Subject: Small vacuum pump for laboratory benches

Hello,

We supply teaching and water-testing laboratories. They need a portable, oil-free diaphragm vacuum pump for filtering samples, degassing liquids and holding small parts. Today they share a wall line that is weak and often busy. We expect to sell 3,000 a year.

With an open inlet it should draw at least 8 L/min. With the inlet blocked it should reach at least 65 kPa below atmosphere. The user needs an on/off control and a vacuum reading on the front, right to within 5 kPa. Runs last up to four hours, in rooms from 5 to 40 °C. The gas is air with water vapour, and nothing corrosive.

It lives on crowded benches and gets carried about, so please stay within 220 mm long, 120 mm deep and 155 mm high, handle and connections included, and under 1.8 kg. People talk beside it: no more than 50 dB(A) at 1 m.

Our hose has a 6 to 7 mm bore and is pushed on by hand, with up to 80 N. A 20 N tug on the hose must not drag or tip the pump on a smooth bench. Power comes from our standard 12 V adapter, rated 5 A and good for 6 A during a start, with a 5.5 x 2.1 mm barrel plug.

Wearing parts will need changing. A laboratory technician should be able to take the pumping unit out and open it with hand tools, without soldering and without disturbing the front controls.

The maker builds small laboratory instruments. Their moulds, dies and press tools can't take a part more than 100 mm across, so anything larger must be made without such tools.

Regards,
Purchasing, laboratory equipment

# The design

**What 8 L/min and 65 kPa ask for**

I aim above both limits, at 10 L/min and 75 kPa, because valves and rubber lose performance with age. At 3,000 rpm, a sweep of 4.35 cm³ gives 13 L/min. With 77% filling, an estimate, that is 10 L/min. The 8 L/min limit needs only 61%.

Dead volume limits the vacuum. At 15% of the sweep, the ideal lowest pressure is 101 x 0.65 / (0.65 + 4.35) = 13 kPa absolute, or 88 kPa below atmosphere. The gap down to 75 covers valve lag and leakage.

A 1,500 rpm motor would be quieter. For 8 L/min it needs 6.9 cm³, which at a 4 mm stroke is 1,730 mm² of diaphragm, twice what 3,000 rpm needs. It would also shake at 25 Hz. A unit this size on soft mounts may rock at up to 30 Hz, so the mounts could amplify the shake instead of stopping it. I keep 3,000 rpm.

**A diaphragm that bends without stretching**

The chamber is 48 mm across and the hub 26 mm, which leaves a web 11 mm wide and 1.5 mm thick. The mean circle of 37 mm gives 81 N at 75 kPa. I design for 92 N because the effective area changes along the stroke.

The web is moulded with a 2 mm arch toward the vacuum. That makes it about 1 mm longer than its span, while moving 2 mm off centre needs only 0.2 mm. It is NBR, vulcanised onto an aluminium insert. The rim is squeezed from 1.5 to 1.2 mm, 20%, when the chamber plate lands on metal.

The plate's dish follows the raised diaphragm. Over the hub I leave 0.25 mm, which costs 531 mm² x 0.25 = 0.13 cm³, 3% of the sweep. Castings won't hold that gap unaided, so a shim from 0.1 to 1 mm is picked for each pump.

One NBR sheet carries both valve flaps and their sealing beads. The plate and cover are PPS-GF40, which takes up almost no water and moulds to size. Off-centre pegs allow only one assembly position.

**Drive without a gearbox**

A bought 755 motor turns a steel eccentric with a 2 mm throw. A sealed 12 x 24 x 6 bearing joins it to a die-cast rod. The diaphragm guides the rod's top, which rocks 3.4 degrees, so nothing slides in the gas and nothing needs oil there.

The rod pulls 16 mm beyond the motor's bearing ring. In the 5 mm shaft that is 92 x 16 / 12.3 = 120 MPa, so I keep the overhang short. The counterweight balances the rotating mass and about half of the reciprocating mass.

**Fitting a 117 mm pump into the case**

From solder tabs to head, the pump unit is 117 mm long. Set front to back, it would leave 3 mm of the 120 mm depth for the gauge, hose barb and panels. Set upright, it would need more than the 102.5 mm left between feet and handle. It therefore lies along the case, with gauge and switch in front and hose and power behind.

The body is 192 x 100 x 78 mm. A moulded case would exceed the maker's tool size, so the shell is a laser-cut band of 1.2 mm steel with rolled corners and a welded seam underneath. Two flat panels close it. In 2 mm sheet, the shell and panels would grow from about 0.7 to 1.2 kg and take the product to about 2.1 kg. Only the roof gets more metal: a plate of 130 x 45 x 2 mm lies under it, held by the handle's screws.

The handle stands 40 mm above the roof, which leaves 32 mm for fingers. At 25 mm it would leave 17, too little for a sure grip. Its legs lean in at 57 degrees, so the extra 15 mm costs 2 x 15 / tan 57° = 19.5 mm of grip length and leaves 54.

**Keeping the shake off the bench**

The 0.53 kg pump unit stands on four hollow rubber isolators, estimated at 1.5 N/mm each. It bounces at √(6,000 / 0.53) / 2π = 17 Hz against 50 Hz running speed, so about 13% of the vertical shake passes. Solid mounting would pass all of it.

Plain rubber feet would slide: 16.5 N of weight at a friction of 0.8 holds 13 N, not 20. I use four 35 mm suction cups. A 20 N pull at the barb, 95 mm up, asks (20 x 95 − 16.5 x 21) / 42 = 37 N of the front pair, or 18.5 N each. At 60 kPa a cup holds about 58 N. A tab on each lip rises from the bench under the shell's rounded end, where a finger can lift it to let air in.

**Where the air and vapour go**

Air enters a brass barb and passes a tee to the head. It leaves through a sintered silencer under the floor, so vapour never passes the motor's brushes. The barb sits on a bracket welded to the roof. I size it for 100 N, above the 80 asked: its bend then sees 100 x 15.6 / 12 = 130 MPa on its own, and two screws let the rear panel share the push.

The gauge is a bought 40 mm dial, 0 to −100 kPa, class 2.5, with a tick every 2 kPa. A porous disc in its adapter damps the pulses. Slots in both ends of the shell and in the rear panel let heat out.

**Making 3,000 a year**

- Panels, tray, roof plate and pump bracket are laser-cut. The two connection brackets and the gauge clamp are also bent. Seven panel cleats per pump, 21,000 a year, justify a small progressive die. Bends keep a radius of one sheet thickness.
- Housing and rod are die-cast in A380 with draft, and with 0.5 mm of stock on the milled seats.
- Plate and cover are injection-moulded, with cored walls and a slide for the cover's bores.
- Diaphragm, valve sheet, cups and isolators are compression-moulded, with parting lines off the sealing edges.
- Barb, fittings and insert are turned from bar. The eccentric is turned, then milled and bored in a jig.
- The handle is 8 mm stainless bar, bent, milled flat at its feet and tapped.

Motor, bearing, gauge, switch, socket, tee, silencer, spacer, shims and fasteners are bought.

**Building it, and getting it out again**

1. Screw the motor to the housing, slide on spacer and crank with its rod, and lock the set screw through a hole in the housing wall.
2. Add shim, diaphragm, plate, valve sheet and cover.
3. Put bracket and isolators on the tray, screw the pump on from below and solder the motor lead.
4. Fit the gauge and switch to the front panel.
5. Fit the handle, with the roof plate under its screws, and the rear connections to the shell, then the front panel.
6. Slide the tray in from the back, screw it from below, connect hoses and plug, add the feet and turn their tabs toward the ends, test, and close the back.

For service, five screws free the rear panel. With the motor plug parted, two hoses off the head and two screws out from below, the tray slides out. Four screws open the head, and a 10 mm spanner frees the diaphragm.

**Check against the brief**

- Flow of 8 L/min: to be tested; 10 expected.
- Vacuum of 65 kPa: to be tested; 75 expected.
- Size: met, 192 x 101.4 x 152.5 mm over rocker, barb and handle.
- Mass: to be weighed; 1.68 kg as drawn, 92 g of it in the roof plate.
- Reading within 5 kPa: met while the gauge stays under 57 °C, which the four hours at 40 °C must show. The gauge's class takes 2.5 kPa at 20 °C, which leaves 2.5 for warmth and the eye. Half a tick takes 1, where ticks 20 kPa apart would take 10; the other 1.5 covers 37 K of warmth at 0.04 kPa per kelvin.
- On/off control on the front: met by the rocker switch.
- Noise, starting at 5 °C, and four hours at 40 °C: to be tested.
- Air and water vapour, oil-free: met by the materials and the dry gas path.
- Hose, plug and adapter: the interfaces fit; running takes 20 / 12 = 1.7 A of the 5; starting current to be tested. Nothing limits it yet, so above 6 A a soft starter must be added.
- 80 N push: the bracket is to be tested. At 80 N the bracket's bend sees 104 MPa against DC01's least yield of 140. But the push asks (80 x 95 − 16.5 x 21) / 42 = 173 N of the rear pair of cups, which hold about 116, so the user must steady the pump with the other hand. The cups bear (116 x 42 + 16.5 x 21) / 95 = 55 N of the push, which leaves 25 for that hand. I must ask the buyer whether two hands will do; if not, the barb must sit lower or the cups hold more.
- 20 N tug: to be tested; 18.5 N asked of a cup that should hold 58.
- Service: met; the exhaust hose's tie must be cut and renewed.
- Tool size: met; the largest moulded part is 72 mm long.

Weak spots, all still open:

- Restarting at 75 kPa can ask 92 N x 2 mm = 0.18 Nm, and I estimate that the motor gives only 0.19 at the adapter's 6 A. That is too close to rely on. There is no unloader, so one must be added, unless the buyer agrees that users vent the line first.
- The unit may rock at up to 30 Hz, where isolation is poor. The rocking modes must be worked out, and the isolators softened if they lie that high.
- Pulling all four cups off at once puts about 230 N on the handle, which would take the roof alone to about its yield. The plate under it, with 45 x 2³ / 12 = 30 mm⁴ against the roof's 11, bears about three quarters of the bending there. Reckoned as a bare frame whose upper corners take 1,470 Nmm, without the panels' help, the shell sees (115 x 30.4 − 1,470) / 18.7 = 108 MPa past the plate's ends and about 130 in its lower corners, against 140. The pump's own 16.5 N adds some 7%, which takes those corners to about their yield. The vents are worse: they leave 34 of the 78 mm in each end, or 34 x 1.2² / 6 = 8.2 mm³, and the 2,200 Nmm there would ask 2,200 / 8.2 = 268 MPa, nearly twice the yield. So the panels must bear about half of the bending at the vents, which isn't proven. Unless a sum with the panels shows it, the vents must be turned upright, which leaves 70.5 of the 78 mm. The pull is to be tested with both panels on, and users should lift the lips first, by their tabs.
- Water can condense in the head, so it needs some minutes on air after wet work, which the buyer has yet to agree to.
- Rubber life, some thousand hours, is an estimate to be tested.

design.py (build123d, millimetres) builds the pieces and their assembly, and ends with product, the parts list, where each made piece names the folder of its shop programs. Its other words: bodies: what moves as one, the first standing still; joins: how the copies of a body hold; joints: a tree, each at 0 in the pose drawn; after: joints that move first; holds_by: the pair that keeps a setting, or hand, or load; loops: pins that close a linkage; springs: their two ends; order: each copy with the way it comes from, and how far; show: about six seconds of the product at work; along: threaded on before the wire is fixed; in_place: wound, tied or threaded where it sits; limbs: a latch, tab or flap that bends as part of its piece; yearly: how many are made in a year; spec: the ratings, loads, sizes and flows of such a product; harnesses: wires and cables with their ends, holds and runs, cut to length. Part 1 of 2:

FILE: design.py
"""Portable oil-free diaphragm vacuum pump: 10 L/min, 75 kPa of vacuum, 20 W from a 12 V mains adapter."""
from math import asin, atan, cos, degrees, radians, sin, tan

from build123d import *


CLEAR_M3, CLEAR_M4, CLEAR_M8 = 3.4, 4.5, 8.4
LOOSE_M3 = 4  # where bends or welds lie between screw and hole
SUNK_M3, SUNK_M3_D = 3.8, 5.4  # hole and countersink
CLINCH_M3, CLINCH_M4 = 4.2, 5.4  # holes for self-clinching nuts and standoffs
WASHER_M3, WASHER_WIDE, WASHER_M8 = 0.5, 1, 1.6  # thicknesses
DRAFT, LEAD_IN = 1, 0.3
STAKE_RIM, STAKE_W, STAKE_LUG = 1, 2, 0.5  # metal left standing beyond a bearing ring, and the lugs punched from it

# Case. Places are (x, y) or (x, z) in the product.
LENGTH, HEIGHT, CORNER, SHEET = 192, 100, 27, 1.2
DEPTH = 78  # about 100 over bezel and inlet barb
BEND_R, TAB_R, PANEL_GAP = 1.2, 2, 0.6
FOOT_D, FOOT_H, NECK_D, NECK_H, LIP_H = 35, 12.5, 12.5, 5.5, 2
PULL_W, PULL_L, PULL_RISE, PULL_T = 10, 9.5, 4, 1.5  # the tab that lifts a cup's lip
FOOT_BOLT_Z = 11
FEET = [(x, y) for x in (-55.5, 55.5) for y in (-21, 21)]
MID_Z, TOP_Z, FLOOR_Z = FOOT_H + HEIGHT / 2, FOOT_H + HEIGHT, FOOT_H + SHEET
FRONT_Y, TAB_Y = -DEPTH / 2, DEPTH / 2 - SHEET
GAUGE_X, GAUGE_Z, GAUGE_HOLE = -49.5, 76.5, 40.5
SWITCH_X, SWITCH_Z, SWITCH_HOLE, SWITCH_KEY = 63, 36.3, 18.4, 2.4
EXHAUST_X, SILENCER_AF, SILENCER_HEX = -58.5, 14, 4.5
VENT_L, VENT_W, VENT_PITCH, VENTS, VENT_DROP = 44, 2.5, 6, 3, 9
CLEAT_W, CLEAT_FOOT, CLEAT_H, CLEAT_HOLE = 16, 12.5, 12, 7
REAR_CLEAT_X, FLOOR_CLEAT_X, SIDE_CLEAT_Z = 60, -32, 48  # front and rear cleats are staggered, so a nut driver reaches straight in
INLET_TAB, JACK_TAB, JACK_IN, JACK_Z, PORT_EDGE, REAR_INLET_HOLE, REAR_JACK_HOLE = 50, 26, 10.5, 68, 8, 16, 12

# Handle
HANDLE_D, HANDLE_SPAN, HANDLE_RISE, HANDLE_ANGLE, HANDLE_R = 8, 101, 36, 57, 14
HANDLE_SCREW_X, HANDLE_TAP, HANDLE_DRILL = 48.5, 5.5, 6.3  # the screws enter 3.8
ROOF_PLATE_L, ROOF_PLATE_W, ROOF_PLATE_T = 130, 45, 2  # fits between the cleats' feet
GRIP_HALF = HANDLE_SPAN / 2 - HANDLE_RISE / tan(radians(HANDLE_ANGLE))

# Gauge; depths count from the panel's face
BEZEL_D, BEZEL_H, WINDOW_D, POINTER_ANGLE, SCALE_START, SCALE_SWEEP = 46, 4, 35, 25, -45, 270
SCALES = [(14.5, 0.55, 51), (13.7, -0.55, 11)]  # radius, how far the ticks stand out, their number
GAUGE_D, GAUGE_BACK, GAUGE_STUDS, GAUGE_STUD_L, DIAL_FACE, DIAL_BACK = 40, 20, 28, 7, 0.7, 1.5
GAUGE_SQUARE, STEM_START, STEM_NOSE, STEM_END = 11, 25, 33, 35  # G1/8 B of EN 837-1
CLAMP_SPAN, CLAMP_W, CLAMP_H = 45, 24, 20.5
G18_D, G18_PITCH, G18_CORE, G18_MOUTH = 9.73, 0.907, 8.8, 10  # G1/8, ISO 228
ADAPTER_AF, ADAPTER_L, ADAPTER_TAP, TAP_ROOM = 14, 16, 11, 1.5
ADAPTER_Y = FRONT_Y + STEM_START
SNUBBER_D, SNUBBER_T, SNUBBER_SEAT = 4, 2, 3.8  # lags the gauge by 0.1 s, five of the pump's pulses
SWITCH_D, ROCKER_D, ROCKER_TILT, PIVOT_H = 20.6, 15.7, 11, 1
SWITCH_BACK, SWITCH_TAB, SWITCH_PITCH, JACK_BACK = 17, 7, 6, 13

# Hose barbs as (root, crest, length, teeth)
INLET_BARB = (7, 8, 15, 3)  # 8 mm barb for vacuum hose of 6 to 7 bore
MAIN_BARB, MAIN_BORE = (6.1, 7, 10, 2), 4.2  # hose 10 x 6
GAUGE_BARB, GAUGE_BORE = (3.3, 4, 8, 2), 1.7  # hose 5 x 3
BULKHEAD_AF, BULKHEAD_HEX, BULKHEAD_D, BULKHEAD_L, BULKHEAD_BORE = 12, 4.5, 8, 9, 4  # M8 x 1
EXHAUST_L, EXHAUST_TAP, SPIGOT_D, SPIGOT_H, SILENCER_L = 12, 8.5, 11.5, 0.9, 6
EXHAUST_Z = FLOOR_Z - SPIGOT_H
TEE_D, TEE_ARM = 8, 5
HOSE_D, HOSE_BORE, HOSE_L, HOSE_TIE, GAUGE_HOSE_D, GAUGE_HOSE_BORE = 10, 6, 32.5, 5, 5, 3

# The pump sweeps 4.35 cm3 a turn with 15% dead volume: 10 L/min at 3000 rpm and 77% filling.
# Pump unit, about the motor's axis in the plane of the rod, at mid stroke
THROW, SHAFT_D, SHAFT_FLAT, SHAFT_L = 2, 5, 2, 21
MOTOR_D, MOTOR_L, MOTOR_TAB, MOTOR_TABS = 42, 60, 6, 28
PILOT_D, MOTOR_PCD, MOTOR_TAP, MOTOR_RING = 17.5, 29, 7, 4  # 755 motor face, two M4; how far its bearing's inner ring stands out
MOTOR_SCREWS = [(s * MOTOR_PCD / 2 * cos(radians(45)), s * MOTOR_PCD / 2 * sin(radians(45))) for s in (-1, 1)]
BEARING_BORE, BEARING_D, BEARING_W = 12, 24, 6  # 6901, ISO 15
TIGHT, BOND = 0.01, 0.03  # the inner ring is pressed, which takes 0.011 of the 0.018 of C3 clearance; the outer ring is bonded
SHOULDER_D, SHOULDER_H, WEIGHT_R, WEIGHT_T, HUB_R, FAN = 15, 2, 15.25, 8, 8, 30  # balances what turns, and half of what goes up and down
SPACER_D, SPACER_L = 8, 3  # pushed home on it, the crank has the rod on the chamber's axis and clears the motor screws by 1.8
WEIGHT_X = -BEARING_W / 2 - SHOULDER_H - WEIGHT_T
MOTOR_X = WEIGHT_X - SPACER_L - MOTOR_RING
SET_SCREW_L, SET_SCREW_X, KEY_HOLE = 10, WEIGHT_X + WEIGHT_T / 2, 5
EYE_D, ROD_L, SHANK_W, SHANK_R, BOSS_D, BOSS_L, ROD_TAP, ROD_DRILL = 31, 25, 11, 5, 10, 6, 9.5, 11
EYE_W, EYE_LIP_D = BEARING_W + 2 * STAKE_RIM, 22
SHIM = 0.5  # picked from 0.1 to 1 to leave HEADROOM over the diaphragm's hub at the top of its stroke
INSERT_D, INSERT_T, INSERT_NECK, COLLAR_D, INSERT_AF, INSERT_HEX = 24, 2, 5, 12, 10, 3.5
STUD_D, STUD_PITCH, STUD_L, STUD_RELIEF, STUD_RELIEF_D = 5, 0.8, 8, 1.5, 3.8
CHAMBER_D, HUB_D, MEMBRANE, SQUEEZE, ARCH_H, ARCH_ROOT, EDGE_R, HEADROOM = 48, 26, 1.5, 0.3, 2, 3, 1, 0.25
SEAT_D, GROOVE_W, GROOVE_H = 57, 3, 1.5
ROD_REACH = ROD_L + SHIM + INSERT_NECK + INSERT_T + MEMBRANE / 2  # from the eye to the middle of the rubber
ROD_TILT, DECK_Z = degrees(asin(THROW / ROD_REACH)), ROD_REACH + MEMBRANE / 2 - SQUEEZE
HEAD, HEAD_R, HEAD_PITCH, DECK_W, DECK_T, STOCK = 62, 6, 50, 63, 6.5, 0.5
DECK_BORE, DECK_BORE_H, DECK_OPEN = CHAMBER_D - 2 * EDGE_R, 2.5, 39
HEAD_SCREWS = [(x * HEAD_PITCH / 2, y * HEAD_PITCH / 2) for x in (-1, 1) for y in (-1, 1)]
PEG_D, PEG_H, PEG_HOLE = 2.5, 3.5, 2.7
DECK_PEGS, VALVE_PEGS = [(-27.5, 16), (27.5, 16)], [(7.5, -13), (7.5, 7)]  # off centre, so the head goes together one way only
CRANKCASE_W, CRANK_ROOM, CRANKCASE_END, GUSSET_END, MOTOR_WALL, BASE_Z = 44, 18.5, 6, 16, 3, -24
BASE_SCREWS = [(x, y) for x in (-11, 1) for y in (-14, 14)]
PLATE_T, COVER_T, RIM, CORING, CORING_R = 6.5, 6, 2, 2.5, 0.7
DISH = [(HUB_D / 2, 2.65), (15, 3.15), (17.5, 3.6), (20, 2.95), (22, 1.6), (23, 0.65), (CHAMBER_D / 2 + 0.3, 0)]  # (radius, height)
PORT_X, PORT_Y, PORT_D, INLET_SEAT_D = -5, 9, 4, 7  # inlet in front, outlet behind
PORTS = [(PORT_X, -PORT_Y), (PORT_X, PORT_Y)]
VALVE_X, VALVE_L, VALVE_W, VALVE_T, BEAD_OFF, BEAD_W = -1, 24, 34, 1, 0.5, 1.5
BEAD_H, VALVE_ROOM = 2, 1.55  # the valve sheet's beads are squeezed 0.45, against 0.15 of scatter
FLAP_W, FLAP_R, FLAP_ROOT, FLAP_GAP, INLET_LIFT, OUTLET_LIFT, PASSAGE_X = 6, 1.5, 6, 0.8, 1.5, 2.5, -1.5
COVER_PORTS = [(PORT_X, -PORT_Y), (PASSAGE_X, PORT_Y)]  # air leaves each flap's pocket at the root, where the open flap can't cover the hole
BRACKET_T, BRACKET_EDGE, TIE_X, TIE_Y = 2, 6.5, -28, 28
MOUNTS = [(x, y) for x in (-52, -4) for y in (-28.5, 28.5)]  # evenly about the centre of gravity
ISOLATOR_D, ISOLATOR_WALL, ISOLATOR_R, ISOLATOR_LOW, ISOLATOR_LIP, ISOLATOR_BORE, ISOLATOR_FOOT, WAIST_D = 12, 1, 2.5, 8, 1.5, 4, 8, 9
ISOLATOR_H, STANDOFF_L = ISOLATOR_LOW + BRACKET_T + ISOLATOR_LIP, 14
CHASSIS_EDGE, DRIVER_HOLE = 7, 8
PUMP_X = 44
CHASSIS_SCREWS = [(x, 0) for x, _ in MOUNTS[::2]]
BRACKET_Z = FLOOR_Z + SHEET + ISOLATOR_LOW
PUMP_Z = BRACKET_Z + BRACKET_T - BASE_Z
VALVE_Z = PUMP_Z + DECK_Z + PLATE_T
INLET_X, INLET_Z = -40, VALVE_Z + COVER_T

# Angles welded into the shell, as (width, height, height of the holes, holes)
INLET_SCREWS = [-19, 19]  # through them the rear panel shares the push on the barb
INLET_IN, JACK_X = TOP_Z - SHEET - INLET_Z, LENGTH / 2 - SHEET - JACK_IN
CLEAT = (CLEAT_W, CLEAT_H, CLEAT_HOLE, [(0, CLINCH_M3)])
INLET_BRACKET = (INLET_TAB, INLET_IN + PORT_EDGE, INLET_IN, [(0, CLEAR_M8), *((x, CLINCH_M3) for x in INLET_SCREWS)])
SOCKET_BRACKET = (JACK_TAB, JACK_IN + PORT_EDGE, JACK_IN, [(0, CLEAR_M8)])
HIGH_Z, LOW_Z, SIDE_X = TOP_Z - SHEET - CLEAT_HOLE, FLOOR_Z + CLEAT_HOLE, LENGTH / 2 - SHEET - CLEAT_HOLE
FRONT_CLEATS = [(0, HIGH_Z, 180), (-SIDE_X, SIDE_CLEAT_Z, 90), (SIDE_X, SIDE_CLEAT_Z, -90), (FLOOR_CLEAT_X, LOW_Z, 0)]  # x and z of the hole, degrees about y
REAR_CLEATS = [(-REAR_CLEAT_X, LOW_Z, 0), (REAR_CLEAT_X, LOW_Z, 0), (REAR_CLEAT_X, HIGH_Z, 180)]
REAR_SCREWS = [(x, z) for x, z, _ in REAR_CLEATS] + [(INLET_X + x, INLET_Z) for x in INLET_SCREWS]
ROOF_HOLES = [(-HANDLE_SCREW_X, 0, CLEAR_M3), (HANDLE_SCREW_X, 0, CLEAR_M3)]
FLOOR_HOLES = [(x, y, CLINCH_M4) for x, y in FEET] + [(EXHAUST_X, 0, SPIGOT_D + 0.3)]

UP = (Align.CENTER, Align.CENTER, Align.MIN)
DOWN = (Align.CENTER, Align.CENTER, Align.MAX)
CUT = Mode.SUBTRACT


def turned(points):
    """A profile of (radius, z) points, revolved about z."""
    with BuildPart() as part:
        with BuildSketch(Plane.XZ):
            Polygon(*points, align=None)
        revolve(axis=Axis.Z)
    return part.part


def ring(d, bore, z0, z1):
    return turned([(bore / 2, z0), (d / 2, z0), (d / 2, z1), (bore / 2, z1)])


def hexagon(af, z0, z1):
    """A hexagon with its corners turned off at 30 degrees."""
    drop = af / 4 * tan(radians(30)) / 2
    with BuildPart() as part:
        with BuildSketch(Plane.XY.offset(z0)):
            RegularPolygon(af / 2, 6, major_radius=False)
        extrude(amount=z1 - z0)
        face, beyond = af / 2 - 0.2, af / 2 - 0.2 + af / 8
        add(turned([(0, z0), (face, z0), (beyond, z0 + drop), (beyond, z1 - drop), (face, z1), (0, z1)]), mode=Mode.INTERSECT)
    return part.part


def barb_points(barb, z):
    """A barb that stands on z, from its tip down. The backs of the teeth slope at 45 degrees."""
    root, crest, length, teeth = barb
    pitch, back = length / (teeth + 0.5), (crest - root) / 2
    points = [(root / 2, z + length)]
    for k in range(1, teeth + 1):
        points += [(crest / 2, z + length - k * pitch + back), (root / 2, z + length - k * pitch)]
    return points + [(root / 2, z)]


def hose_barb(barb, z):
    return turned([(0, z + barb[2]), *barb_points(barb, z), (0, z)])


def cored_bore(d, mouth, end, draft=0.6):
    """What a tapered core pin leaves."""
    return turned([(0, mouth), (d / 2, mouth), (d / 2 - (mouth - end) * tan(radians(draft)), end), (0, end)])


def staked(blank, face, d, way):
    """Three punch marks at diameter d of a face; each pushes a lug outward (way 1) or inward (-1) over the bearing ring."""
    with BuildPart() as part:
        add(blank)
        for side, depth, mode in ((-way, STAKE_LUG / 2, CUT), (way, STAKE_RIM - STAKE_LUG / 2, Mode.ADD)):
            with Locations(face.offset(-depth)), PolarLocations(d / 2 + side * STAKE_LUG / 3, 3, 30):
                Box(4 / 3 * STAKE_LUG, STAKE_W, STAKE_LUG, mode=mode)
    return part.part


# ---- Case

def make_shell():
    """One plain rolled band, butt-welded underneath on a sizing plug and dressed flush."""
    with BuildPart() as shell:
        with BuildSketch(Plane.XZ):
            RectangleRounded(LENGTH, HEIGHT, CORNER)
            RectangleRounded(LENGTH - 2 * SHEET, HEIGHT - 2 * SHEET, CORNER - SHEET, mode=CUT)
        extrude(amount=DEPTH / 2, both=True)
        for holes, way in ((ROOF_HOLES, 1), (FLOOR_HOLES, -1)):
            with BuildSketch():
                for x, y, d in holes:
                    with Locations((x, y)):
                        Circle(d / 2)
            extrude(amount=way * HEIGHT, mode=CUT)
        with BuildSketch(Plane.YZ):
            with Locations((0, -VENT_DROP)), GridLocations(0, VENT_PITCH, 1, VENTS):
                SlotOverall(VENT_L, VENT_W)
        extrude(amount=LENGTH, both=True, mode=CUT)
        with Locations(Pos(PUMP_X, 0, -HEIGHT / 2) * Rot(180, 0, 0)), Locations(CHASSIS_SCREWS):
            CounterSinkHole(SUNK_M3 / 2, SUNK_M3_D / 2, 2 * SHEET, 90)
    return shell.part


def angle(width, height, hole_z, holes):
    """Its foot, on z = 0, is spot-welded inside the rolled shell; a panel lies on its upright, at y = 0."""
    with BuildPart() as part:
        with BuildSketch(Plane.YZ):
            with Locations((CLEAT_FOOT, height)):
                RectangleRounded(2 * CLEAT_FOOT, 2 * height, BEND_R + SHEET)
                RectangleRounded(2 * (CLEAT_FOOT - SHEET), 2 * (height - SHEET), BEND_R, mode=CUT)
            Rectangle(CLEAT_FOOT, height, align=Align.MIN, mode=Mode.INTERSECT)
        extrude(amount=width / 2, both=True)
        fillet(part.edges().filter_by(Axis.Y).group_by(Axis.Z)[-1], TAB_R)
        for x, d in holes:
            with Locations(Pos(x, 0, hole_z) * Rot(90, 0, 0)):
                Hole(d / 2)
    return part.part


def make_panel_cleat():
    return angle(*CLEAT)


def make_inlet_bracket():
    return angle(*INLET_BRACKET)


def make_socket_bracket():
    return angle(*SOCKET_BRACKET)


def panel_outline():
    inset = SHEET + PANEL_GAP
    with BuildSketch() as outline:
        RectangleRounded(LENGTH - 2 * inset, HEIGHT - 2 * inset, CORNER - inset)
    return outline.sketch


def make_front_panel():
    with BuildPart() as panel:
        with BuildSketch():
            add(panel_outline())
            with Locations((GAUGE_X, GAUGE_Z - MID_Z)):
                Circle(GAUGE_HOLE / 2, mode=CUT)
            with Locations((SWITCH_X, SWITCH_Z - MID_Z)):
                Circle(SWITCH_HOLE / 2, mode=CUT)
                Rectangle(SWITCH_KEY, SWITCH_HOLE / 2 + 0.7, align=(Align.CENTER, Align.MIN), mode=CUT)
        extrude(amount=SHEET)
    return panel.part


def make_rear_panel():
    """Inlet barb and socket only pass through, so it comes off with nothing attached."""
    with BuildPart() as panel:
        with BuildSketch():
            add(panel_outline())
            with Locations([(x, z - MID_Z) for x, z in REAR_SCREWS]):
                Circle(LOOSE_M3 / 2, mode=CUT)
            with Locations((INLET_X, INLET_Z - MID_Z)):
                Circle(REAR_INLET_HOLE / 2, mode=CUT)
            with Locations((JACK_X, JACK_Z - MID_Z)):
                Circle(REAR_JACK_HOLE / 2, mode=CUT)
            with GridLocations(VENT_PITCH, 0, 2 * VENTS, 1):
                SlotOverall(VENT_L, VENT_W, rotation=90, mode=CUT)
        extrude(amount=SHEET)
    return panel.part


def make_chassis():
    """The pump's tray. Two screws from below hold it; without them it slides out of the open back, pump and all."""
    (x0, y0), (x1, y1) = MOUNTS[0], MOUNTS[-1]
    with BuildPart() as chassis:
        with BuildSketch():
            with Locations(((x0 + x1) / 2, 0)):
                RectangleRounded(x1 - x0 + 3 * CHASSIS_EDGE, y1 - y0 + 2 * CHASSIS_EDGE, CHASSIS_EDGE)
            with Locations(MOUNTS + CHASSIS_SCREWS):
                Circle(CLINCH_M3 / 2, mode=CUT)
            with Locations(BASE_SCREWS):
                Circle(DRIVER_HOLE / 2, mode=CUT)  # the pump is screwed on last, through these
        extrude(amount=SHEET)
    return chassis.part


def make_handle():
    spare = HANDLE_D / tan(radians(HANDLE_ANGLE))
    with BuildPart() as handle:
        with BuildLine(Plane.XZ) as path:
            FilletPolyline((-HANDLE_SPAN / 2 - spare, -HANDLE_D), (-GRIP_HALF, HANDLE_RISE), (GRIP_HALF, HANDLE_RISE), (HANDLE_SPAN / 2 + spare, -HANDLE_D), radius=HANDLE_R)
        with BuildSketch(Plane(path.wire() @ 0, x_dir=(0, 1, 0), z_dir=path.wire() % 0)):
            Circle(HANDLE_D / 2)
        sweep(path=path.wire())
        split(bisect_by=Plane.XY)
        with GridLocations(2 * HANDLE_SCREW_X, 0, 2, 1):
            Hole(1.5, HANDLE_TAP)  # M3
            Hole(1.25, HANDLE_DRILL)
    return handle.part


def make_roof_plate():
    """Lies under the roof and spreads the handle's pull."""
    with BuildPart() as plate:
        with BuildSketch():
            RectangleRounded(ROOF_PLATE_L, ROOF_PLATE_W, TAB_R)
            with Locations([(x, y) for x, y, _ in ROOF_HOLES]):
                Circle(CLEAR_M3 / 2, mode=CUT)
        extrude(amount=ROOF_PLATE_T)
    return plate.part


def make_suction_foot():
    """A suction cup, vulcanised all round its bolt's head. It holds nothing else, and is screwed in by hand until its neck grips the floor and its tab points to the pump's near end."""
    with BuildPart() as foot:
        hollow = [(0, 4.5), (5, 4.5), (FOOT_D / 2 - 0.8, 0)]
        add(turned([*hollow, (FOOT_D / 2, 0), (FOOT_D / 2, LIP_H), (NECK_D / 2, FOOT_H - NECK_H), (NECK_D / 2, FOOT_H), (0, FOOT_H)]))
        root, tip = FOOT_D / 2 - 1.3, FOOT_D / 2 + PULL_L
        with BuildSketch(Plane.XZ):  # the tab rises from the lip, clear of the bench
            Polygon((root, LIP_H - PULL_T), (tip, LIP_H - PULL_T + PULL_RISE), (tip, LIP_H + PULL_RISE), (root, LIP_H), align=None)
        extrude(amount=PULL_W / 2, both=True)
        with Locations(Pos(0, 0, FOOT_BOLT_Z) * Rot(180, 0, 0)):
            add(make_foot_bolt(), mode=CUT)
    return foot.part


def make_gauge_clamp():
    """Its legs bear on the panel; the web stands clear of the gauge, so the nuts pull the bezel tight."""
    with BuildPart() as clamp:
        with BuildSketch(Plane.XZ):
            with Locations((0, CLAMP_H)):
                RectangleRounded(CLAMP_SPAN, 2 * CLAMP_H, BEND_R + SHEET)
                RectangleRounded(CLAMP_SPAN - 2 * SHEET, 2 * (CLAMP_H - SHEET), BEND_R, mode=CUT)
        extrude(amount=CLAMP_W / 2, both=True)
        split(bisect_by=Plane.XY.offset(CLAMP_H), keep=Keep.BOTTOM)
        Box(GAUGE_SQUARE + 0.5, GAUGE_SQUARE + 0.5, SHEET, align=UP, mode=CUT)
        with GridLocations(GAUGE_STUDS, 0, 2, 1):
            Hole(CLEAR_M3 / 2)
    return clamp.part


# ---- Fittings

def make_inlet_barb():
    """Hexagon and outer barb under z = 0; M8 x 1 shank and inner barb above."""
    with BuildPart() as inlet:  # on the back, near the top and left of the middle
        add(hexagon(BULKHEAD_AF, -BULKHEAD_HEX, 0))
        Cylinder(BULKHEAD_D / 2, BULKHEAD_L, align=UP)
        chamfer(inlet.edges().sort_by(Axis.Z)[-1], 0.7)
        add(hose_barb(MAIN_BARB, BULKHEAD_L))
        add(hose_barb(INLET_BARB, BULKHEAD_HEX), rotation=(180, 0, 0))
        Hole(BULKHEAD_BORE / 2)
    return inlet.part


def pipe_socket(tap):
    """G1/8, tapped three pitches deeper than its mate goes in."""
    return turned([(0, 0), (G18_MOUTH / 2, 0), (G18_D / 2, (G18_MOUTH - G18_D) / 2), (G18_D / 2, tap), (G18_CORE / 2, tap), (G18_CORE / 2, tap + TAP_ROOM), (0, tap + TAP_ROOM)])


def make_exhaust_fitting():
    """Stands in the floor; the silencer screws in from below, and comes out for washing."""
    with BuildPart() as exhaust:
        add(hexagon(ADAPTER_AF, SPIGOT_H, EXHAUST_L))
        Cylinder(SPIGOT_D / 2, SPIGOT_H, align=UP)
        add(hose_barb(MAIN_BARB, EXHAUST_L))
        add(pipe_socket(EXHAUST_TAP), mode=CUT)
        Hole(BULKHEAD_BORE / 2)
    return exhaust.part


def make_gauge_adapter():
    with BuildPart() as adapter:
        add(hexagon(ADAPTER_AF, 0, ADAPTER_L))
        add(hose_barb(GAUGE_BARB, ADAPTER_L))
        add(pipe_socket(ADAPTER_TAP), mode=CUT)
        Hole(SNUBBER_SEAT / 2, ADAPTER_TAP + TAP_ROOM + SNUBBER_T)
        Hole(GAUGE_BORE / 2)
    return adapter.part


def make_inlet_hose():
    """Drawn unstretched; short and straight, it holds the tee in line."""
    return ring(HOSE_D, HOSE_BORE, 0, HOSE_L)


# ---- Pump unit

def deck_core():
    mouth, throat = (DECK_BORE - STOCK) / 2, DECK_OPEN / 2
    section = [(0, STOCK), (mouth, STOCK), (mouth - 0.3, -DECK_BORE_H), (throat + 0.2, 2 - DECK_T), (throat, -DECK_T - STOCK), (0, -DECK_T - STOCK)]
    return turned([(r, DECK_Z + z) for r, z in section])


def housing_casting():
    """The die parts at the motor's face; slides form the deck's top and the base."""
    face = Plane.YZ.offset(MOTOR_X)
    with BuildPart() as casting:
        with BuildSketch(face):
            Rectangle(CRANKCASE_W, 2 * (DECK_Z - 1))
        extrude(amount=GUSSET_END - MOTOR_X, taper=DRAFT)
        with BuildSketch(face.offset(MOTOR_WALL)):
            with Locations((0, CRANK_ROOM)):
                RectangleRounded(2 * CRANK_ROOM, 4 * CRANK_ROOM, 2)
        extrude(amount=HEAD, taper=-1.5 * DRAFT, mode=CUT)
        fillet(casting.edges().filter_by_position(Axis.X, MOTOR_X + 1, MOTOR_X + MOTOR_WALL + 1).sort_by(Axis.Z)[:-1], 1.5)
        with BuildSketch(Plane.XZ):
            Polygon((CRANKCASE_END, -HEAD), (GUSSET_END, -HEAD), (GUSSET_END, DECK_Z - 3), (CRANKCASE_END, 5), align=None)
        extrude(amount=HEAD, both=True, mode=CUT)
        with BuildSketch(face) as deck:
            with Locations((0, DECK_Z)):
                Rectangle(DECK_W, 2 * DECK_T)
        extrude(deck.sketch, amount=HEAD / 2 - MOTOR_X, taper=DRAFT)
        extrude(deck.sketch, amount=-HEAD / 2 - MOTOR_X, taper=DRAFT)
        split(bisect_by=Plane.XY.offset(DECK_Z + STOCK), keep=Keep.BOTTOM)
        split(bisect_by=Plane.XY.offset(BASE_Z))
        fillet([e for e in casting.edges() if min(abs(e.center().X), abs(e.center().Y)) > HEAD / 2 - 1], HEAD_R)
        fillet(casting.edges().sort_by_distance((MOTOR_X + MOTOR_WALL, 0, DECK_Z - DECK_T))[0], 0.8)
        add(deck_core(), mode=CUT)
        with Locations(face):
            Cone(PILOT_D / 2 - 0.45, PILOT_D / 2 - 0.15, MOTOR_WALL, align=UP, mode=CUT)
    return casting.part


def make_crank_housing():
    with BuildPart() as housing:
        add(housing_casting())
        split(bisect_by=Plane.XY.offset(DECK_Z), keep=Keep.BOTTOM)
        with Locations((0, 0, DECK_Z)):
            CounterBoreHole(DECK_BORE / 2, SEAT_D / 2, MEMBRANE - SQUEEZE, DECK_BORE_H)
            fillet(housing.edges().sort_by_distance((DECK_BORE / 2, 0, DECK_Z))[0], EDGE_R)  # the diaphragm bends over this edge
            add(ring(SEAT_D, SEAT_D - 2 * GROOVE_W, SQUEEZE - MEMBRANE - GROOVE_H, 0), mode=CUT)
            with Locations(HEAD_SCREWS):
                Hole(1.5, DECK_T)  # M3
            with Locations(DECK_PEGS):
                Hole(PEG_HOLE / 2, DECK_T)
        with Locations((SET_SCREW_X, 0, 0)):
            Cylinder(KEY_HOLE / 2, CRANKCASE_W, rotation=(-90, 0, 0), align=UP, mode=CUT)  # for the set screw and its key
        with Locations((0, 0, BASE_Z)), Locations(BASE_SCREWS):
            Hole(1.5, -BASE_Z - CRANK_ROOM)  # M3
        with Locations(Plane.YZ.offset(MOTOR_X)):
            Hole(PILOT_D / 2, MOTOR_WALL)
            with Locations(MOTOR_SCREWS):
                Hole(CLEAR_M4 / 2, MOTOR_WALL)
    return housing.part


def counterweight_outline():
    """A fan about the journal's axis that spreads toward +y, where the shaft lies."""
    apex, far = HUB_R / sin(radians(FAN)), 2 * WEIGHT_R
    with BuildSketch() as fan:
        Polygon((0, -apex), ((far + apex) * tan(radians(FAN)), far), (-(far + apex) * tan(radians(FAN)), far), align=None)
        fillet(fan.vertices().sort_by(Axis.Y)[0], HUB_R)
        Circle(WEIGHT_R, mode=Mode.INTERSECT)
    return fan.sketch


def eccentric_blank():
    with BuildPart() as eccentric:
        extrude(counterweight_outline(), amount=WEIGHT_T, dir=(0, 0, -1))
        Cylinder(SHOULDER_D / 2, SHOULDER_H, align=UP)
        Cylinder((BEARING_BORE + TIGHT) / 2, SHOULDER_H + BEARING_W + STAKE_RIM, align=UP)
        chamfer(eccentric.edges().sort_by(Axis.Z)[-1], LEAD_IN)
        with Locations(Pos(0, THROW, -WEIGHT_T) * Rot(180, 0, 0)):
            CounterSinkHole(SHAFT_D / 2, SHAFT_D / 2 + LEAD_IN, counter_sink_angle=90)
        with Locations((0, THROW, -WEIGHT_T / 2)):
            Cylinder(2, WEIGHT_R, rotation=(-90, 0, 0), align=UP, mode=CUT)  # M4
    return eccentric.part


def make_eccentric():
    return staked(eccentric_blank(), Plane.XY.offset(SHOULDER_H + BEARING_W + STAKE_RIM), BEARING_BORE, 1)


def eye_core():
    return Rot(0, -90, 0) * cored_bore(BEARING_D - STOCK, EYE_W / 2, STOCK - BEARING_W / 2, 2.5)


def rod_core():
    return cored_bore(3.8, ROD_L + STOCK, ROD_L - ROD_TAP, 3)


def rod_casting():
    with BuildPart() as casting:
        with BuildSketch(Plane.YZ) as outline:
            Circle(EYE_D / 2)
            Rectangle(SHANK_W, ROD_L + STOCK, align=(Align.CENTER, Align.MIN))
            fillet(outline.vertices().group_by(Axis.Y)[-2], SHANK_R)
        extrude(amount=EYE_W / 2, both=True, taper=3 * DRAFT)
        add(turned([(0, EYE_D / 2), (EYE_W / 2 - 0.5, EYE_D / 2), (BOSS_D / 2, ROD_L - BOSS_L), (BOSS_D / 2, ROD_L + STOCK), (0, ROD_L + STOCK)]))
        add(eye_core(), mode=CUT)
        add(cored_bore(EYE_LIP_D - STOCK, EYE_W / 2, 0, 5), rotation=(0, 90, 0), mode=CUT)
        add(rod_core(), mode=CUT)
    return casting.part


def rod_blank():
    with BuildPart() as rod:
        add(rod_casting())
        split(bisect_by=Plane.XY.offset(ROD_L), keep=Keep.BOTTOM)
        with Locations(Plane.ZY.offset(EYE_W / 2)):
            CounterBoreHole(EYE_LIP_D / 2, (BEARING_D + BOND) / 2, STAKE_RIM + BEARING_W)
        with Locations((0, 0, ROD_L)):
            Hole(STUD_D / 2, ROD_TAP)  # M5
            Hole(2.1, ROD_DRILL)
    return rod.part


def make_connecting_rod():
    """Retaining compound holds the bearing, warm or cold, between lip and stakes."""
    return staked(rod_blank(), Plane.ZY.offset(EYE_W / 2), BEARING_D, -1)


def make_diaphragm_insert():
    """Tightened to 1 Nm with threadlocker, by a spanner through the crankcase's open end at the bottom of the stroke."""
    with BuildPart() as insert:
        add(ring(STUD_D, 0, -STUD_L, -STUD_RELIEF))  # M5
        chamfer(insert.edges().sort_by(Axis.Z)[0], 0.6)
        Cylinder(STUD_RELIEF_D / 2, STUD_RELIEF, align=DOWN)
        with BuildSketch():
            RegularPolygon(INSERT_AF / 2, 6, major_radius=False)
        extrude(amount=INSERT_HEX)
        add(ring(COLLAR_D, 0, INSERT_HEX, INSERT_NECK))
        add(ring(INSERT_D, 0, INSERT_NECK, INSERT_NECK + INSERT_T))
    return insert.part


def make_diaphragm():
    """70 Shore A, moulded at mid stroke round its insert. The web arches toward the vacuum and rolls 2 each way; it thickens into the hub without a notch.
    z = 0 is the deck. It is drawn as moulded: fitted, the rim is squeezed and the hub rocks with the rod."""
    hub, clamp, rim, seat = HUB_D / 2, CHAMBER_D / 2, SEAT_D / 2 - 1, SQUEEZE - MEMBRANE
    slope = 2 * degrees(atan(2 * ARCH_H / (clamp - hub)))
    root, lip, skirt = ARCH_ROOT - MEMBRANE / 2, INSERT_D / 2 - INSERT_T, seat - INSERT_T - MEMBRANE
    with BuildPart() as diaphragm:
        with BuildSketch(Plane.XZ):
            with BuildLine():
                inner, outer = CenterArc((hub, SQUEEZE + root), root, -90, slope), CenterArc((clamp, SQUEEZE + root), root, -90, -slope)
                arch = ThreePointArc(inner @ 1, ((hub + clamp) / 2, SQUEEZE + ARCH_H), outer @ 1)
                heel = CenterArc(outer.arc_center, root + MEMBRANE, -90, -slope)
                under = CenterArc(arch.arc_center, arch.radius - MEMBRANE, 90 - slope, 90 + slope)
                Polyline(under @ 1, ((under @ 1).X, skirt), (lip, skirt), (lip, seat), (0, seat), (0, SQUEEZE), inner @ 0)  # hub; its skirt wraps under the insert's edge
                Polyline(outer @ 0, (rim, SQUEEZE), (rim, seat), heel @ 0)
            make_face()
        revolve(axis=Axis.Z)
        add(ring(INSERT_D, 0, seat - INSERT_T, seat), mode=CUT)
        add(ring(2 * rim, SEAT_D - 2 * GROOVE_W - 0.1, seat - GROOVE_H, seat))  # bead: grips the groove's inner wall and centres the rim
    return diaphragm.part


def flap_outline(grow=0):
    """A flap about its port, with its root toward +x."""
    with BuildSketch() as flap:
        RectangleRounded(FLAP_W, FLAP_W, FLAP_R)
        Rectangle(FLAP_ROOT, FLAP_W, align=(Align.MIN, Align.CENTER))
        if grow:
            offset(amount=grow)
    return flap.sketch


def flap_room(grow=0):
    """The flap with the gap round it."""
    with BuildSketch() as room:
        add(flap_outline(FLAP_GAP))
        split(bisect_by=Plane.YZ.offset(FLAP_ROOT), keep=Keep.BOTTOM)
        if grow:
            offset(amount=grow)
    return room.sketch


def valve_outline(grow=0):
    with BuildSketch() as outline:
        with Locations((VALVE_X, 0)):
            RectangleRounded(VALVE_L + 2 * grow, VALVE_W + 2 * grow, 3 + grow)
    return outline.sketch


def head_coring():
    """The room inside the rim and the screw bosses of plate and cover."""
    with BuildSketch() as room:
        Rectangle(HEAD - 2 * RIM, HEAD - 2 * RIM)
        with GridLocations(HEAD_PITCH + 8, HEAD_PITCH + 8, 2, 2):
            RectangleRounded(16, 16, 4, mode=CUT)
        Rectangle(HEAD, RIM, mode=CUT)  # ribs
        Rectangle(RIM, HEAD, mode=CUT)
    return room.sketch


def dish():
    """Follows the diaphragm at the top of its stroke, about 0.2 clear of the web and of the rocking hub."""
    with BuildPart() as room:
        with BuildSketch(Plane.XZ):
            with BuildLine():
                Spline(*DISH, tangents=((1, 0), (4, -1)))
                Polyline(DISH[0], (0, SQUEEZE + THROW + HEADROOM), (0, 0), DISH[-1])
            make_face()
        revolve(axis=Axis.Z)
    return room.part


def make_chamber_plate():
    with BuildPart() as plate:
        with BuildSketch():
            RectangleRounded(HEAD, HEAD, HEAD_R)
        extrude(amount=PLATE_T, taper=DRAFT)
        with BuildSketch(Plane.XY.offset(PLATE_T)):
            add(head_coring())
            Circle(DECK_BORE / 2, mode=CUT)
        extrude(amount=-CORING, taper=DRAFT, mode=CUT)
        fillet(plate.edges().group_by(Axis.Z).group(PLATE_T - CORING), CORING_R)
        add(dish(), mode=CUT)
        with BuildSketch(Plane((PORT_X, -PORT_Y, PLATE_T))):
            add(flap_room())
        extrude(amount=-INLET_LIFT, mode=CUT)
        fillet(plate.edges().group_by(Axis.Z).group(PLATE_T - INLET_LIFT), CORING_R)
        with Locations((PASSAGE_X, -PORT_Y), (PORT_X, PORT_Y)):
            Hole(PORT_D / 2)
        with Locations(HEAD_SCREWS):
            Hole(CLEAR_M3 / 2)
        with Locations(DECK_PEGS):
            Cone(PEG_D / 2 - 0.1, PEG_D / 2, PEG_H, align=DOWN)
        with Locations((0, 0, PLATE_T)), Locations(VALVE_PEGS):
            Cone(PEG_D / 2, PEG_D / 2 - 0.1, PEG_H, align=UP)
    return plate.part


def make_valve_sheet():
    """Hung on the plate's pegs. A bead round each flap seals it and clamps its root."""
    with BuildPart() as sheet:
        with BuildSketch():
            add(valve_outline())
            with Locations(PORTS):
                add(flap_room(), mode=CUT)
                add(flap_outline())
            with Locations(VALVE_PEGS):
                Circle(PEG_D / 2, mode=CUT)
        extrude(amount=VALVE_T)
        with BuildSketch():
            with Locations(PORTS):
                add(flap_room(BEAD_OFF + BEAD_W))
                add(flap_room(BEAD_OFF), mode=CUT)
        extrude(amount=BEAD_H)
        fillet(sheet.edges().group_by(Axis.Z)[-1], BEAD_W / 3)
    return sheet.part


def cover_bores():
    with BuildPart() as bores:
        for x, y in COVER_PORTS:
            with Locations((0, y, COVER_T)):
                add(cored_bore(MAIN_BORE, HEAD / 2 + MAIN_BARB[2], -x, 0.5), rotation=(0, -90, 0))
    return bores.part


def cover_ports():
    with BuildPart() as ports:
        with Locations(COVER_PORTS):
            Cone(PORT_D / 2, PORT_D / 2 - 0.1, COVER_T + 1.9, align=UP)
    return ports.part


def make_head_cover():
    with BuildPart() as cover:
        with BuildSketch(Plane.XY.offset(COVER_T)):
            RectangleRounded(HEAD, HEAD, HEAD_R)
        extrude(amount=-COVER_T, taper=DRAFT)
        with BuildSketch(Plane.XY.offset(COVER_T)) as ducts:
            for x, y in COVER_PORTS:
                with Locations((-HEAD / 2, y)):
                    Rectangle(HEAD / 2 + x + PORT_D, 2 * PORT_D, align=(Align.MIN, Align.CENTER))
        extrude(amount=PORT_D, taper=DRAFT)
        fillet(cover.edges().filter_by(Axis.X).group_by(Axis.Z)[-1], 2)
        with BuildSketch(Plane.XY.offset(COVER_T)):
            add(head_coring())
            add(ducts.sketch_local, mode=CUT)
            with Locations((PORT_X, PORT_Y)):
                add(flap_outline(FLAP_GAP + RIM), mode=CUT)
            offset(amount=-1)  # rounds the pockets' corners
            offset(amount=1)
        extrude(amount=-CORING, taper=DRAFT, mode=CUT)
        fillet(cover.edges().group_by(Axis.Z).group(COVER_T - CORING), CORING_R)
        with Locations((0, -PORT_Y, COVER_T), (0, PORT_Y, COVER_T)):
            add(hose_barb(MAIN_BARB, HEAD / 2), rotation=(0, -90, 0))
            add(ring(MAIN_BARB[0], 0, HEAD / 2 - 1, HEAD / 2), rotation=(0, -90, 0))
        extrude(valve_outline(0.5), amount=VALVE_ROOM, mode=CUT)
        with Locations((PORT_X, -PORT_Y)):
            add(ring(INLET_SEAT_D, 0, VALVE_T, VALVE_ROOM))
        with BuildSketch(Plane((PORT_X, PORT_Y, VALVE_T))):
            add(flap_room())
        extrude(amount=OUTLET_LIFT, mode=CUT)
        fillet(cover.edges(Select.LAST).group_by(Axis.Z)[-1], CORING_R)
        add(cover_ports(), mode=CUT)
        add(cover_bores(), mode=CUT)
        with Locations(HEAD_SCREWS):
            Hole(CLEAR_M3 / 2)
        with Locations(VALVE_PEGS):
            Hole(PEG_HOLE / 2)
    return cover.part


def make_pump_bracket():
    (x0, y0), (x1, y1) = MOUNTS[0], MOUNTS[-1]
    with BuildPart() as bracket:
        with BuildSketch():
            with Locations((x0 - BRACKET_EDGE, y0 - BRACKET_EDGE)):
                RectangleRounded(CRANKCASE_END - x0 + BRACKET_EDGE, y1 - y0 + 2 * BRACKET_EDGE, BRACKET_EDGE, align=Align.MIN)
            with Locations(((x0 + x1) / 2 - 4, 0)):
                RectangleRounded(30, 38, BRACKET_EDGE, mode=CUT)  # lets air up to the motor
            with Locations((TIE_X, TIE_Y)):
                SlotOverall(6, 2.5, mode=CUT)  # for a cable tie
            with Locations(MOUNTS):
                Circle(WAIST_D / 2, mode=CUT)
            with Locations(BASE_SCREWS):
                Circle(CLEAR_M3 / 2, mode=CUT)
        extrude(amount=BRACKET_T)
    return bracket.part


def isolator_body(wall=0):
    """Foot, barrel and waist; with a wall, the room inside them."""
    with BuildPart() as body:
        add(ring(ISOLATOR_D - 2 * wall, 0, ISOLATOR_LIP + wall, ISOLATOR_LOW - wall))
        fillet(body.edges().sort_by(Axis.Z)[0], ISOLATOR_R - wall)
        fillet(body.edges().sort_by(Axis.Z)[-1], ISOLATOR_LIP - wall)
        Cylinder(ISOLATOR_BORE / 2 + ISOLATOR_WALL - wall, ISOLATOR_LOW / 2, align=UP)
        add(ring(WAIST_D - 2 * wall, 0, ISOLATOR_LOW / 2, ISOLATOR_H))
    return body.part


def make_isolator():
    """Only its foot grips the standoff; standoff and washer stand 1.3 or more clear of the rest, as stops for transport."""
    with BuildPart() as isolator:
        add(isolator_body())
        Cylinder(ISOLATOR_FOOT / 2, ISOLATOR_LOW / 2, align=UP)  # keeps the barrel from rolling down over its foot
        add(ring(WAIST_D + 2 * ISOLATOR_WALL, 0, ISOLATOR_LOW + BRACKET_T, ISOLATOR_H))
        chamfer(isolator.edges().sort_by(Axis.Z)[-1], 0.7)
        add(isolator_body(ISOLATOR_WALL), mode=CUT)
    return isolator.part


# ---- Bought parts

def make_screw(d, length, head_d, head_h, key, button=False):
    with BuildPart() as screw:
        Cylinder(head_d / 2, head_h, align=UP)
        fillet(screw.edges().sort_by(Axis.Z)[-1], 0.85 * head_h if button else 0.3)
        Cylinder(d / 2, length, align=DOWN)
        with BuildSketch(Plane.XY.offset(head_h)):
            RegularPolygon(key / 2, 6, major_radius=False)
        extrude(amount=-0.55 * head_h, mode=CUT)
    return screw.part


def make_sunk_screw():
    with BuildPart() as screw:
        add(turned([(0, 0.45), (2.8, 0.45), (2.8, 0.1), (1.5, -1.2), (1.5, -4.55), (0, -4.55)]))
        with PolarLocations(0, 2, angular_range=180):
            Box(2.8, 0.6, 2, mode=CUT)
    return screw.part


def make_set_screw():
    with BuildPart() as screw:
        Cylinder(2, SET_SCREW_L, align=DOWN)
        chamfer(screw.edges().sort_by(Axis.Z)[0], 0.5)
        with BuildSketch():
            RegularPolygon(1, 6, major_radius=False)
        extrude(amount=-3, mode=CUT)
    return screw.part


def make_foot_bolt():
    with BuildPart() as bolt:
        add(hexagon(7, 0, 2.8))
        Cylinder(2, 6, align=DOWN)
    return bolt.part


def make_nut(d, af, h, collar=0):
    with BuildPart() as nut:
        add(hexagon(af, 0, h))
        Cylinder(af / 2 - 0.25, h + collar, align=UP)
        Hole(d / 2)
    return nut.part


def make_clinch_nut(d, shank, body, h):
    return turned([(d / 2, -0.9), (shank / 2, -0.9), (shank / 2, 0), (body / 2, 0), (body / 2, h), (d / 2, h)])


def make_hose_tie():
    with BuildPart() as tie:
        Cylinder(HOSE_D / 2 + 0.8, 2.5)
        with Locations((0, -HOSE_D / 2 - 2)):
            Box(4, 3.5, 4)
        Hole(HOSE_D / 2 - 0.1)
    return tie.part


def make_tee():
    arms = [((0, 90, 0), MAIN_BARB, MAIN_BORE, -2.5), ((-90, 0, 0), MAIN_BARB, MAIN_BORE - 0.2, 0), ((0, -90, 0), GAUGE_BARB, GAUGE_BORE, 0)]  # pump, inlet, gauge
    with BuildPart() as tee:
        Cylinder(TEE_D / 2, 2 * TEE_ARM, rotation=(0, 90, 0))
        Cylinder(TEE_D / 2 - 0.3, TEE_ARM, rotation=(-90, 0, 0), align=UP)
        for way, barb, _, _ in arms:
            add(hose_barb(barb, TEE_ARM), rotation=way)
        for way, barb, bore, end in arms:
            add(cored_bore(bore, TEE_ARM + barb[2], end), rotation=way, mode=CUT)
    return tee.part


def make_silencer():
    with BuildPart() as silencer:
        add(hexagon(SILENCER_AF, -SILENCER_HEX, 0))
        Cylinder(G18_D / 2, SILENCER_L, align=UP)  # G1/8
        add(turned([(0, SILENCER_L), (3, SILENCER_L), (3, -1), (5.5, -2.5), (0, -2.5)]), mode=CUT)
        add(ring(11, 0, -SILENCER_HEX, 0.3 - SILENCER_HEX), mode=CUT)  # the sinter's face
    return silencer.part


def make_motor():
    with BuildPart() as motor:
        Cylinder(MOTOR_D / 2, MOTOR_L, align=DOWN)
        fillet(motor.edges().filter_by(GeomType.CIRCLE), 1.5)
        add(ring(PILOT_D - 0.05, 0, -MOTOR_L - 4, 4.5))  # bearing bosses
        with Locations((0, 0, -MOTOR_L)), GridLocations(MOTOR_TABS, 0, 2, 1):
            Box(0.5, 4.8, MOTOR_TAB, align=DOWN)
        with Locations(MOTOR_SCREWS):
            Hole(2, MOTOR_TAP)  # M4
        Hole(SHAFT_D / 2 + 0.02, MOTOR_L)
        Cylinder(SPACER_D / 2 + 1, SHAFT_L, align=UP, mode=CUT)
    return motor.part


def make_motor_shaft():
    with BuildPart() as shaft:
        add(ring(SHAFT_D - 0.02, 0, -MOTOR_L + 0.1, SHAFT_L))
        add(ring(SPACER_D, 0, 0.1, MOTOR_RING))
        with Locations((0, SHAFT_FLAT + 1, SHAFT_L)):
            Box(SHAFT_D, 2, 15, align=DOWN, mode=CUT)
    return shaft.part


def make_gauge_case():
    with BuildPart() as case:
        bezel = [(BEZEL_D / 2, 0), (BEZEL_D / 2, 1.5), (BEZEL_D / 2 - 1, 2.5), (WINDOW_D / 2 + 1.3, BEZEL_H), (WINDOW_D / 2, BEZEL_H - 0.6)]
        add(turned([(0, -GAUGE_BACK), (GAUGE_D / 2, -GAUGE_BACK), (GAUGE_D / 2, 0), *bezel, (WINDOW_D / 2, -DIAL_BACK), (0, -DIAL_BACK)]))
        fillet(case.edges().filter_by(GeomType.CIRCLE).filter_by_position(Axis.Z, 1, 3), 1.2)
        with Locations((0, 0, -GAUGE_BACK)), GridLocations(GAUGE_STUDS, 0, 2, 1):
            Cylinder(1.5, GAUGE_STUD_L, align=DOWN)  # M3
        Hole(0.52, 8)
        add(make_gauge_lens(), mode=CUT)
    return case.part


def make_gauge_lens():
    return ring(WINDOW_D + 1, 0, 1.6, 2.8)


def make_gauge_stem():
    with BuildPart() as stem:
        with Locations((0, 0, -GAUGE_BACK)):
            Box(GAUGE_SQUARE, GAUGE_SQUARE, STEM_START - GAUGE_BACK, align=DOWN)
        add(ring(G18_D, 0, -STEM_NOSE, -STEM_START))  # G1/8
        add(ring(8, 2, -STEM_END, -STEM_NOSE))
    return stem.part


def make_gauge_dial():
    """Marked in kPa: a tick every 2 outward, and every 10 inward."""
    with BuildPart() as dial:
        add(ring(WINDOW_D, 2, -DIAL_BACK, -DIAL_FACE))
        for radius, tick, count in SCALES:  # engraved as vees
            with BuildSketch(Plane.XZ.rotated((0, 0, SCALE_START))):
                with Locations((radius, -DIAL_FACE)):
                    Rectangle(0.4, 0.4, rotation=45)
            revolve(axis=Axis.Z, revolution_arc=SCALE_SWEEP, mode=CUT)
            with Locations((0, 0, -DIAL_FACE)), PolarLocations(radius + tick, count, SCALE_START, SCALE_SWEEP, endpoint=True):
                Box(1.5, 0.3, 0.3, rotation=(45, 0, 0), mode=CUT)
    return dial.part


def make_gauge_pointer():
    with BuildPart() as pointer:
        with BuildSketch():
            Circle(2)
            Polygon((-4.4, 1), (-4.4, -1), (0, -0.4), (14.2, -0.25), (14.2, 0.25), (0, 0.4), align=None)
        extrude(amount=0.5)
        Cylinder(0.5, 7.9, align=DOWN)
    return pointer.part


def make_switch_body():
    with BuildPart() as body:
        Cylinder(SWITCH_D / 2, 2, align=UP)
        fillet(body.edges().sort_by(Axis.Z)[-1], 1.2)
        Cylinder(9, SWITCH_BACK, align=DOWN)
        Box(SWITCH_KEY - 0.4, 9.6, 5, align=(Align.CENTER, Align.MIN, Align.MAX))
        with BuildSketch(Plane.XZ):  # snap wings
            Polygon((-9.6, -SHEET), (-8.5, -7), (8.5, -7), (9.6, -SHEET), align=None)
        extrude(amount=1.5, both=True)
        with Locations((0, 0, -SWITCH_BACK)), GridLocations(0, SWITCH_PITCH, 1, 3):
            Box(4.8, 0.8, SWITCH_TAB, align=DOWN)
        Hole(ROCKER_D / 2 + 0.15, 5)
        with Locations((0, 0, PIVOT_H)):
            Cylinder(0.65, ROCKER_D + 2, rotation=(0, 90, 0), mode=CUT)
    return body.part


def make_switch_rocker():
    with BuildPart() as rocker:
        Sphere(ROCKER_D / 2, rotation=(0, 0, 45))
        split(bisect_by=Plane.XY.offset(-4.9))
        with Locations((0, 0, 31.8)):
            Cylinder(30, ROCKER_D, rotation=(0, 90, 0), mode=CUT)  # finger hollow
        Cylinder(0.6, ROCKER_D + 1.8, rotation=(0, 90, 0))
    return rocker.part


def make_power_socket():
    """For a 5.5 x 2.1 barrel plug."""
    return turned([(0, -JACK_BACK), (3.25, -JACK_BACK), (3.25, -8), (4, -8), (4, 0), (5, 0), (5, 2), (2.85, 2), (2.85, -7), (1, -7), (1, 1), (0, 1)])

if __name__ == "__main__":
    forward, backward, flipped = Rot(90, 0, 0), Rot(-90, 0, 0), Rot(180, 0, 0)
    pump = Pos(PUMP_X, 0, PUMP_Z)
    deck = pump * Pos(0, 0, DECK_Z)
    motor = pump * Location(Plane.YZ.offset(MOTOR_X))
    crank = pump * backward
    journal = crank * Pos(-BEARING_W / 2, 0, -THROW) * Location(Plane.YZ)
    rod = pump * Pos(0, -THROW, 0) * Rot(-ROD_TILT, 0, 0)
    gauge = Pos(GAUGE_X, FRONT_Y, GAUGE_Z) * forward
    switch = Pos(SWITCH_X, FRONT_Y, SWITCH_Z) * forward
    inlet = Pos(INLET_X, TAB_Y, INLET_Z) * forward
    inlet_hose = Pos(INLET_X, TEE_ARM - PORT_Y, INLET_Z) * backward
    socket = Pos(JACK_X, TAB_Y, JACK_Z) * forward
    exhaust = Pos(EXHAUST_X, 0, EXHAUST_Z)
    mounts = [Pos(PUMP_X + x, y, FLOOR_Z) for x, y in MOUNTS]
    head_screws = [Pos(PUMP_X + x, y, VALVE_Z + COVER_T) for x, y in HEAD_SCREWS]
    studs = [Pos(x, -TAB_Y, z) * backward for x, z, _ in FRONT_CLEATS]
    cleats = [Pos(x, y, z) * Rot(0, turn, facing) * Pos(0, 0, -CLEAT_HOLE) for y, facing, row in ((-TAB_Y, 0, FRONT_CLEATS), (TAB_Y, 180, REAR_CLEATS)) for x, z, turn in row]
    handle_screws = [Pos(x, y, TOP_Z - SHEET - ROOF_PLATE_T) * flipped for x, y, _ in ROOF_HOLES]
    foot, foot_bolt, isolator, cleat = make_suction_foot(), make_foot_bolt(), make_isolator(), make_panel_cleat()
    m3x6, m3x8 = (make_screw(3, length, 5.7, 1.65, 2, button=True) for length in (6, 8))
    m4x8, m3x20 = make_screw(4, 8, 7.6, 2.2, 2.5, button=True), make_screw(3, 20, 5.5, 3, 2.5)
    nut_m3, nut_m8 = make_nut(3, 5.5, 2.4, 1.6), make_nut(8, 13, 4)
    clinch_m3, clinch_m4 = make_clinch_nut(3, CLINCH_M3, 6.3, 1.5), make_clinch_nut(4, CLINCH_M4, 7.9, 2)
    washer_m3, washer_wide, washer_m8 = ring(7, 3.2, 0, WASHER_M3), ring(10, 3.2, 0, WASHER_WIDE), ring(16, CLEAR_M8, 0, WASHER_M8)
    standoff, stud = ring(CLINCH_M3, 3, 0, STANDOFF_L), ring(3, 0, 0, 8)
    assembly = Compound(children=[
        Pos(0, 0, MID_Z) * make_shell(),  # Shell-1
        Pos(0, FRONT_Y + SHEET, MID_Z) * forward * make_front_panel(),  # Front panel-1
        Pos(PUMP_X, 0, FLOOR_Z) * make_chassis(),  # Chassis-1
        *[Pos(PUMP_X + x, y, FLOOR_Z + SHEET) * clinch_m3 for x, y in CHASSIS_SCREWS],  # Chassis nut
        *[Pos(PUMP_X + x, y, FOOT_H) * flipped * make_sunk_screw() for x, y in CHASSIS_SCREWS],  # Chassis screw
        Pos(0, DEPTH / 2, MID_Z) * forward * make_rear_panel(),  # Rear panel-1
        *[Pos(x, TAB_Y - SHEET, z) * forward * clinch_m3 for x, z in REAR_SCREWS],  # Tab nut
        *[Pos(x, DEPTH / 2, z) * backward * m3x6 for x, z in REAR_SCREWS],  # Rear screw
        *[place * cleat for place in cleats],  # Panel cleat
        Pos(INLET_X, TAB_Y, TOP_Z - SHEET) * flipped * make_inlet_bracket(),  # Inlet bracket-1
        Pos(LENGTH / 2 - SHEET, TAB_Y, JACK_Z) * Rot(0, -90, 180) * make_socket_bracket(),  # Socket bracket-1
        *[place * stud for place in studs],  # Panel stud
        *[place * Pos(0, 0, SHEET) * washer_m3 for place in studs],  # Panel washer
        *[place * Pos(0, 0, SHEET + WASHER_M3) * nut_m3 for place in studs],  # Panel nut
        Pos(0, 0, TOP_Z) * make_handle(),  # Handle-1
        Pos(0, 0, TOP_Z - SHEET - ROOF_PLATE_T) * make_roof_plate(),  # Roof plate-1
        *[place * washer_wide for place in handle_screws],  # Handle washer
        *[place * Pos(0, 0, WASHER_WIDE) * make_screw(3, 8, 5.5, 3, 2.5) for place in handle_screws],  # Handle screw
        *[Pos(x, y, 0) * Rot(0, 0, 0 if x > 0 else 180) * foot for x, y in FEET],  # Suction foot
        *[Pos(x, y, FOOT_BOLT_Z) * flipped * foot_bolt for x, y in FEET],  # Foot bolt
        *[Pos(x, y, FLOOR_Z) * clinch_m4 for x, y in FEET],  # Foot nut
        gauge * make_gauge_case(),  # Gauge case-1
        gauge * make_gauge_stem(),  # Gauge stem-1
        gauge * make_gauge_dial(),  # Gauge dial-1
        gauge * make_gauge_lens(),  # Gauge lens-1
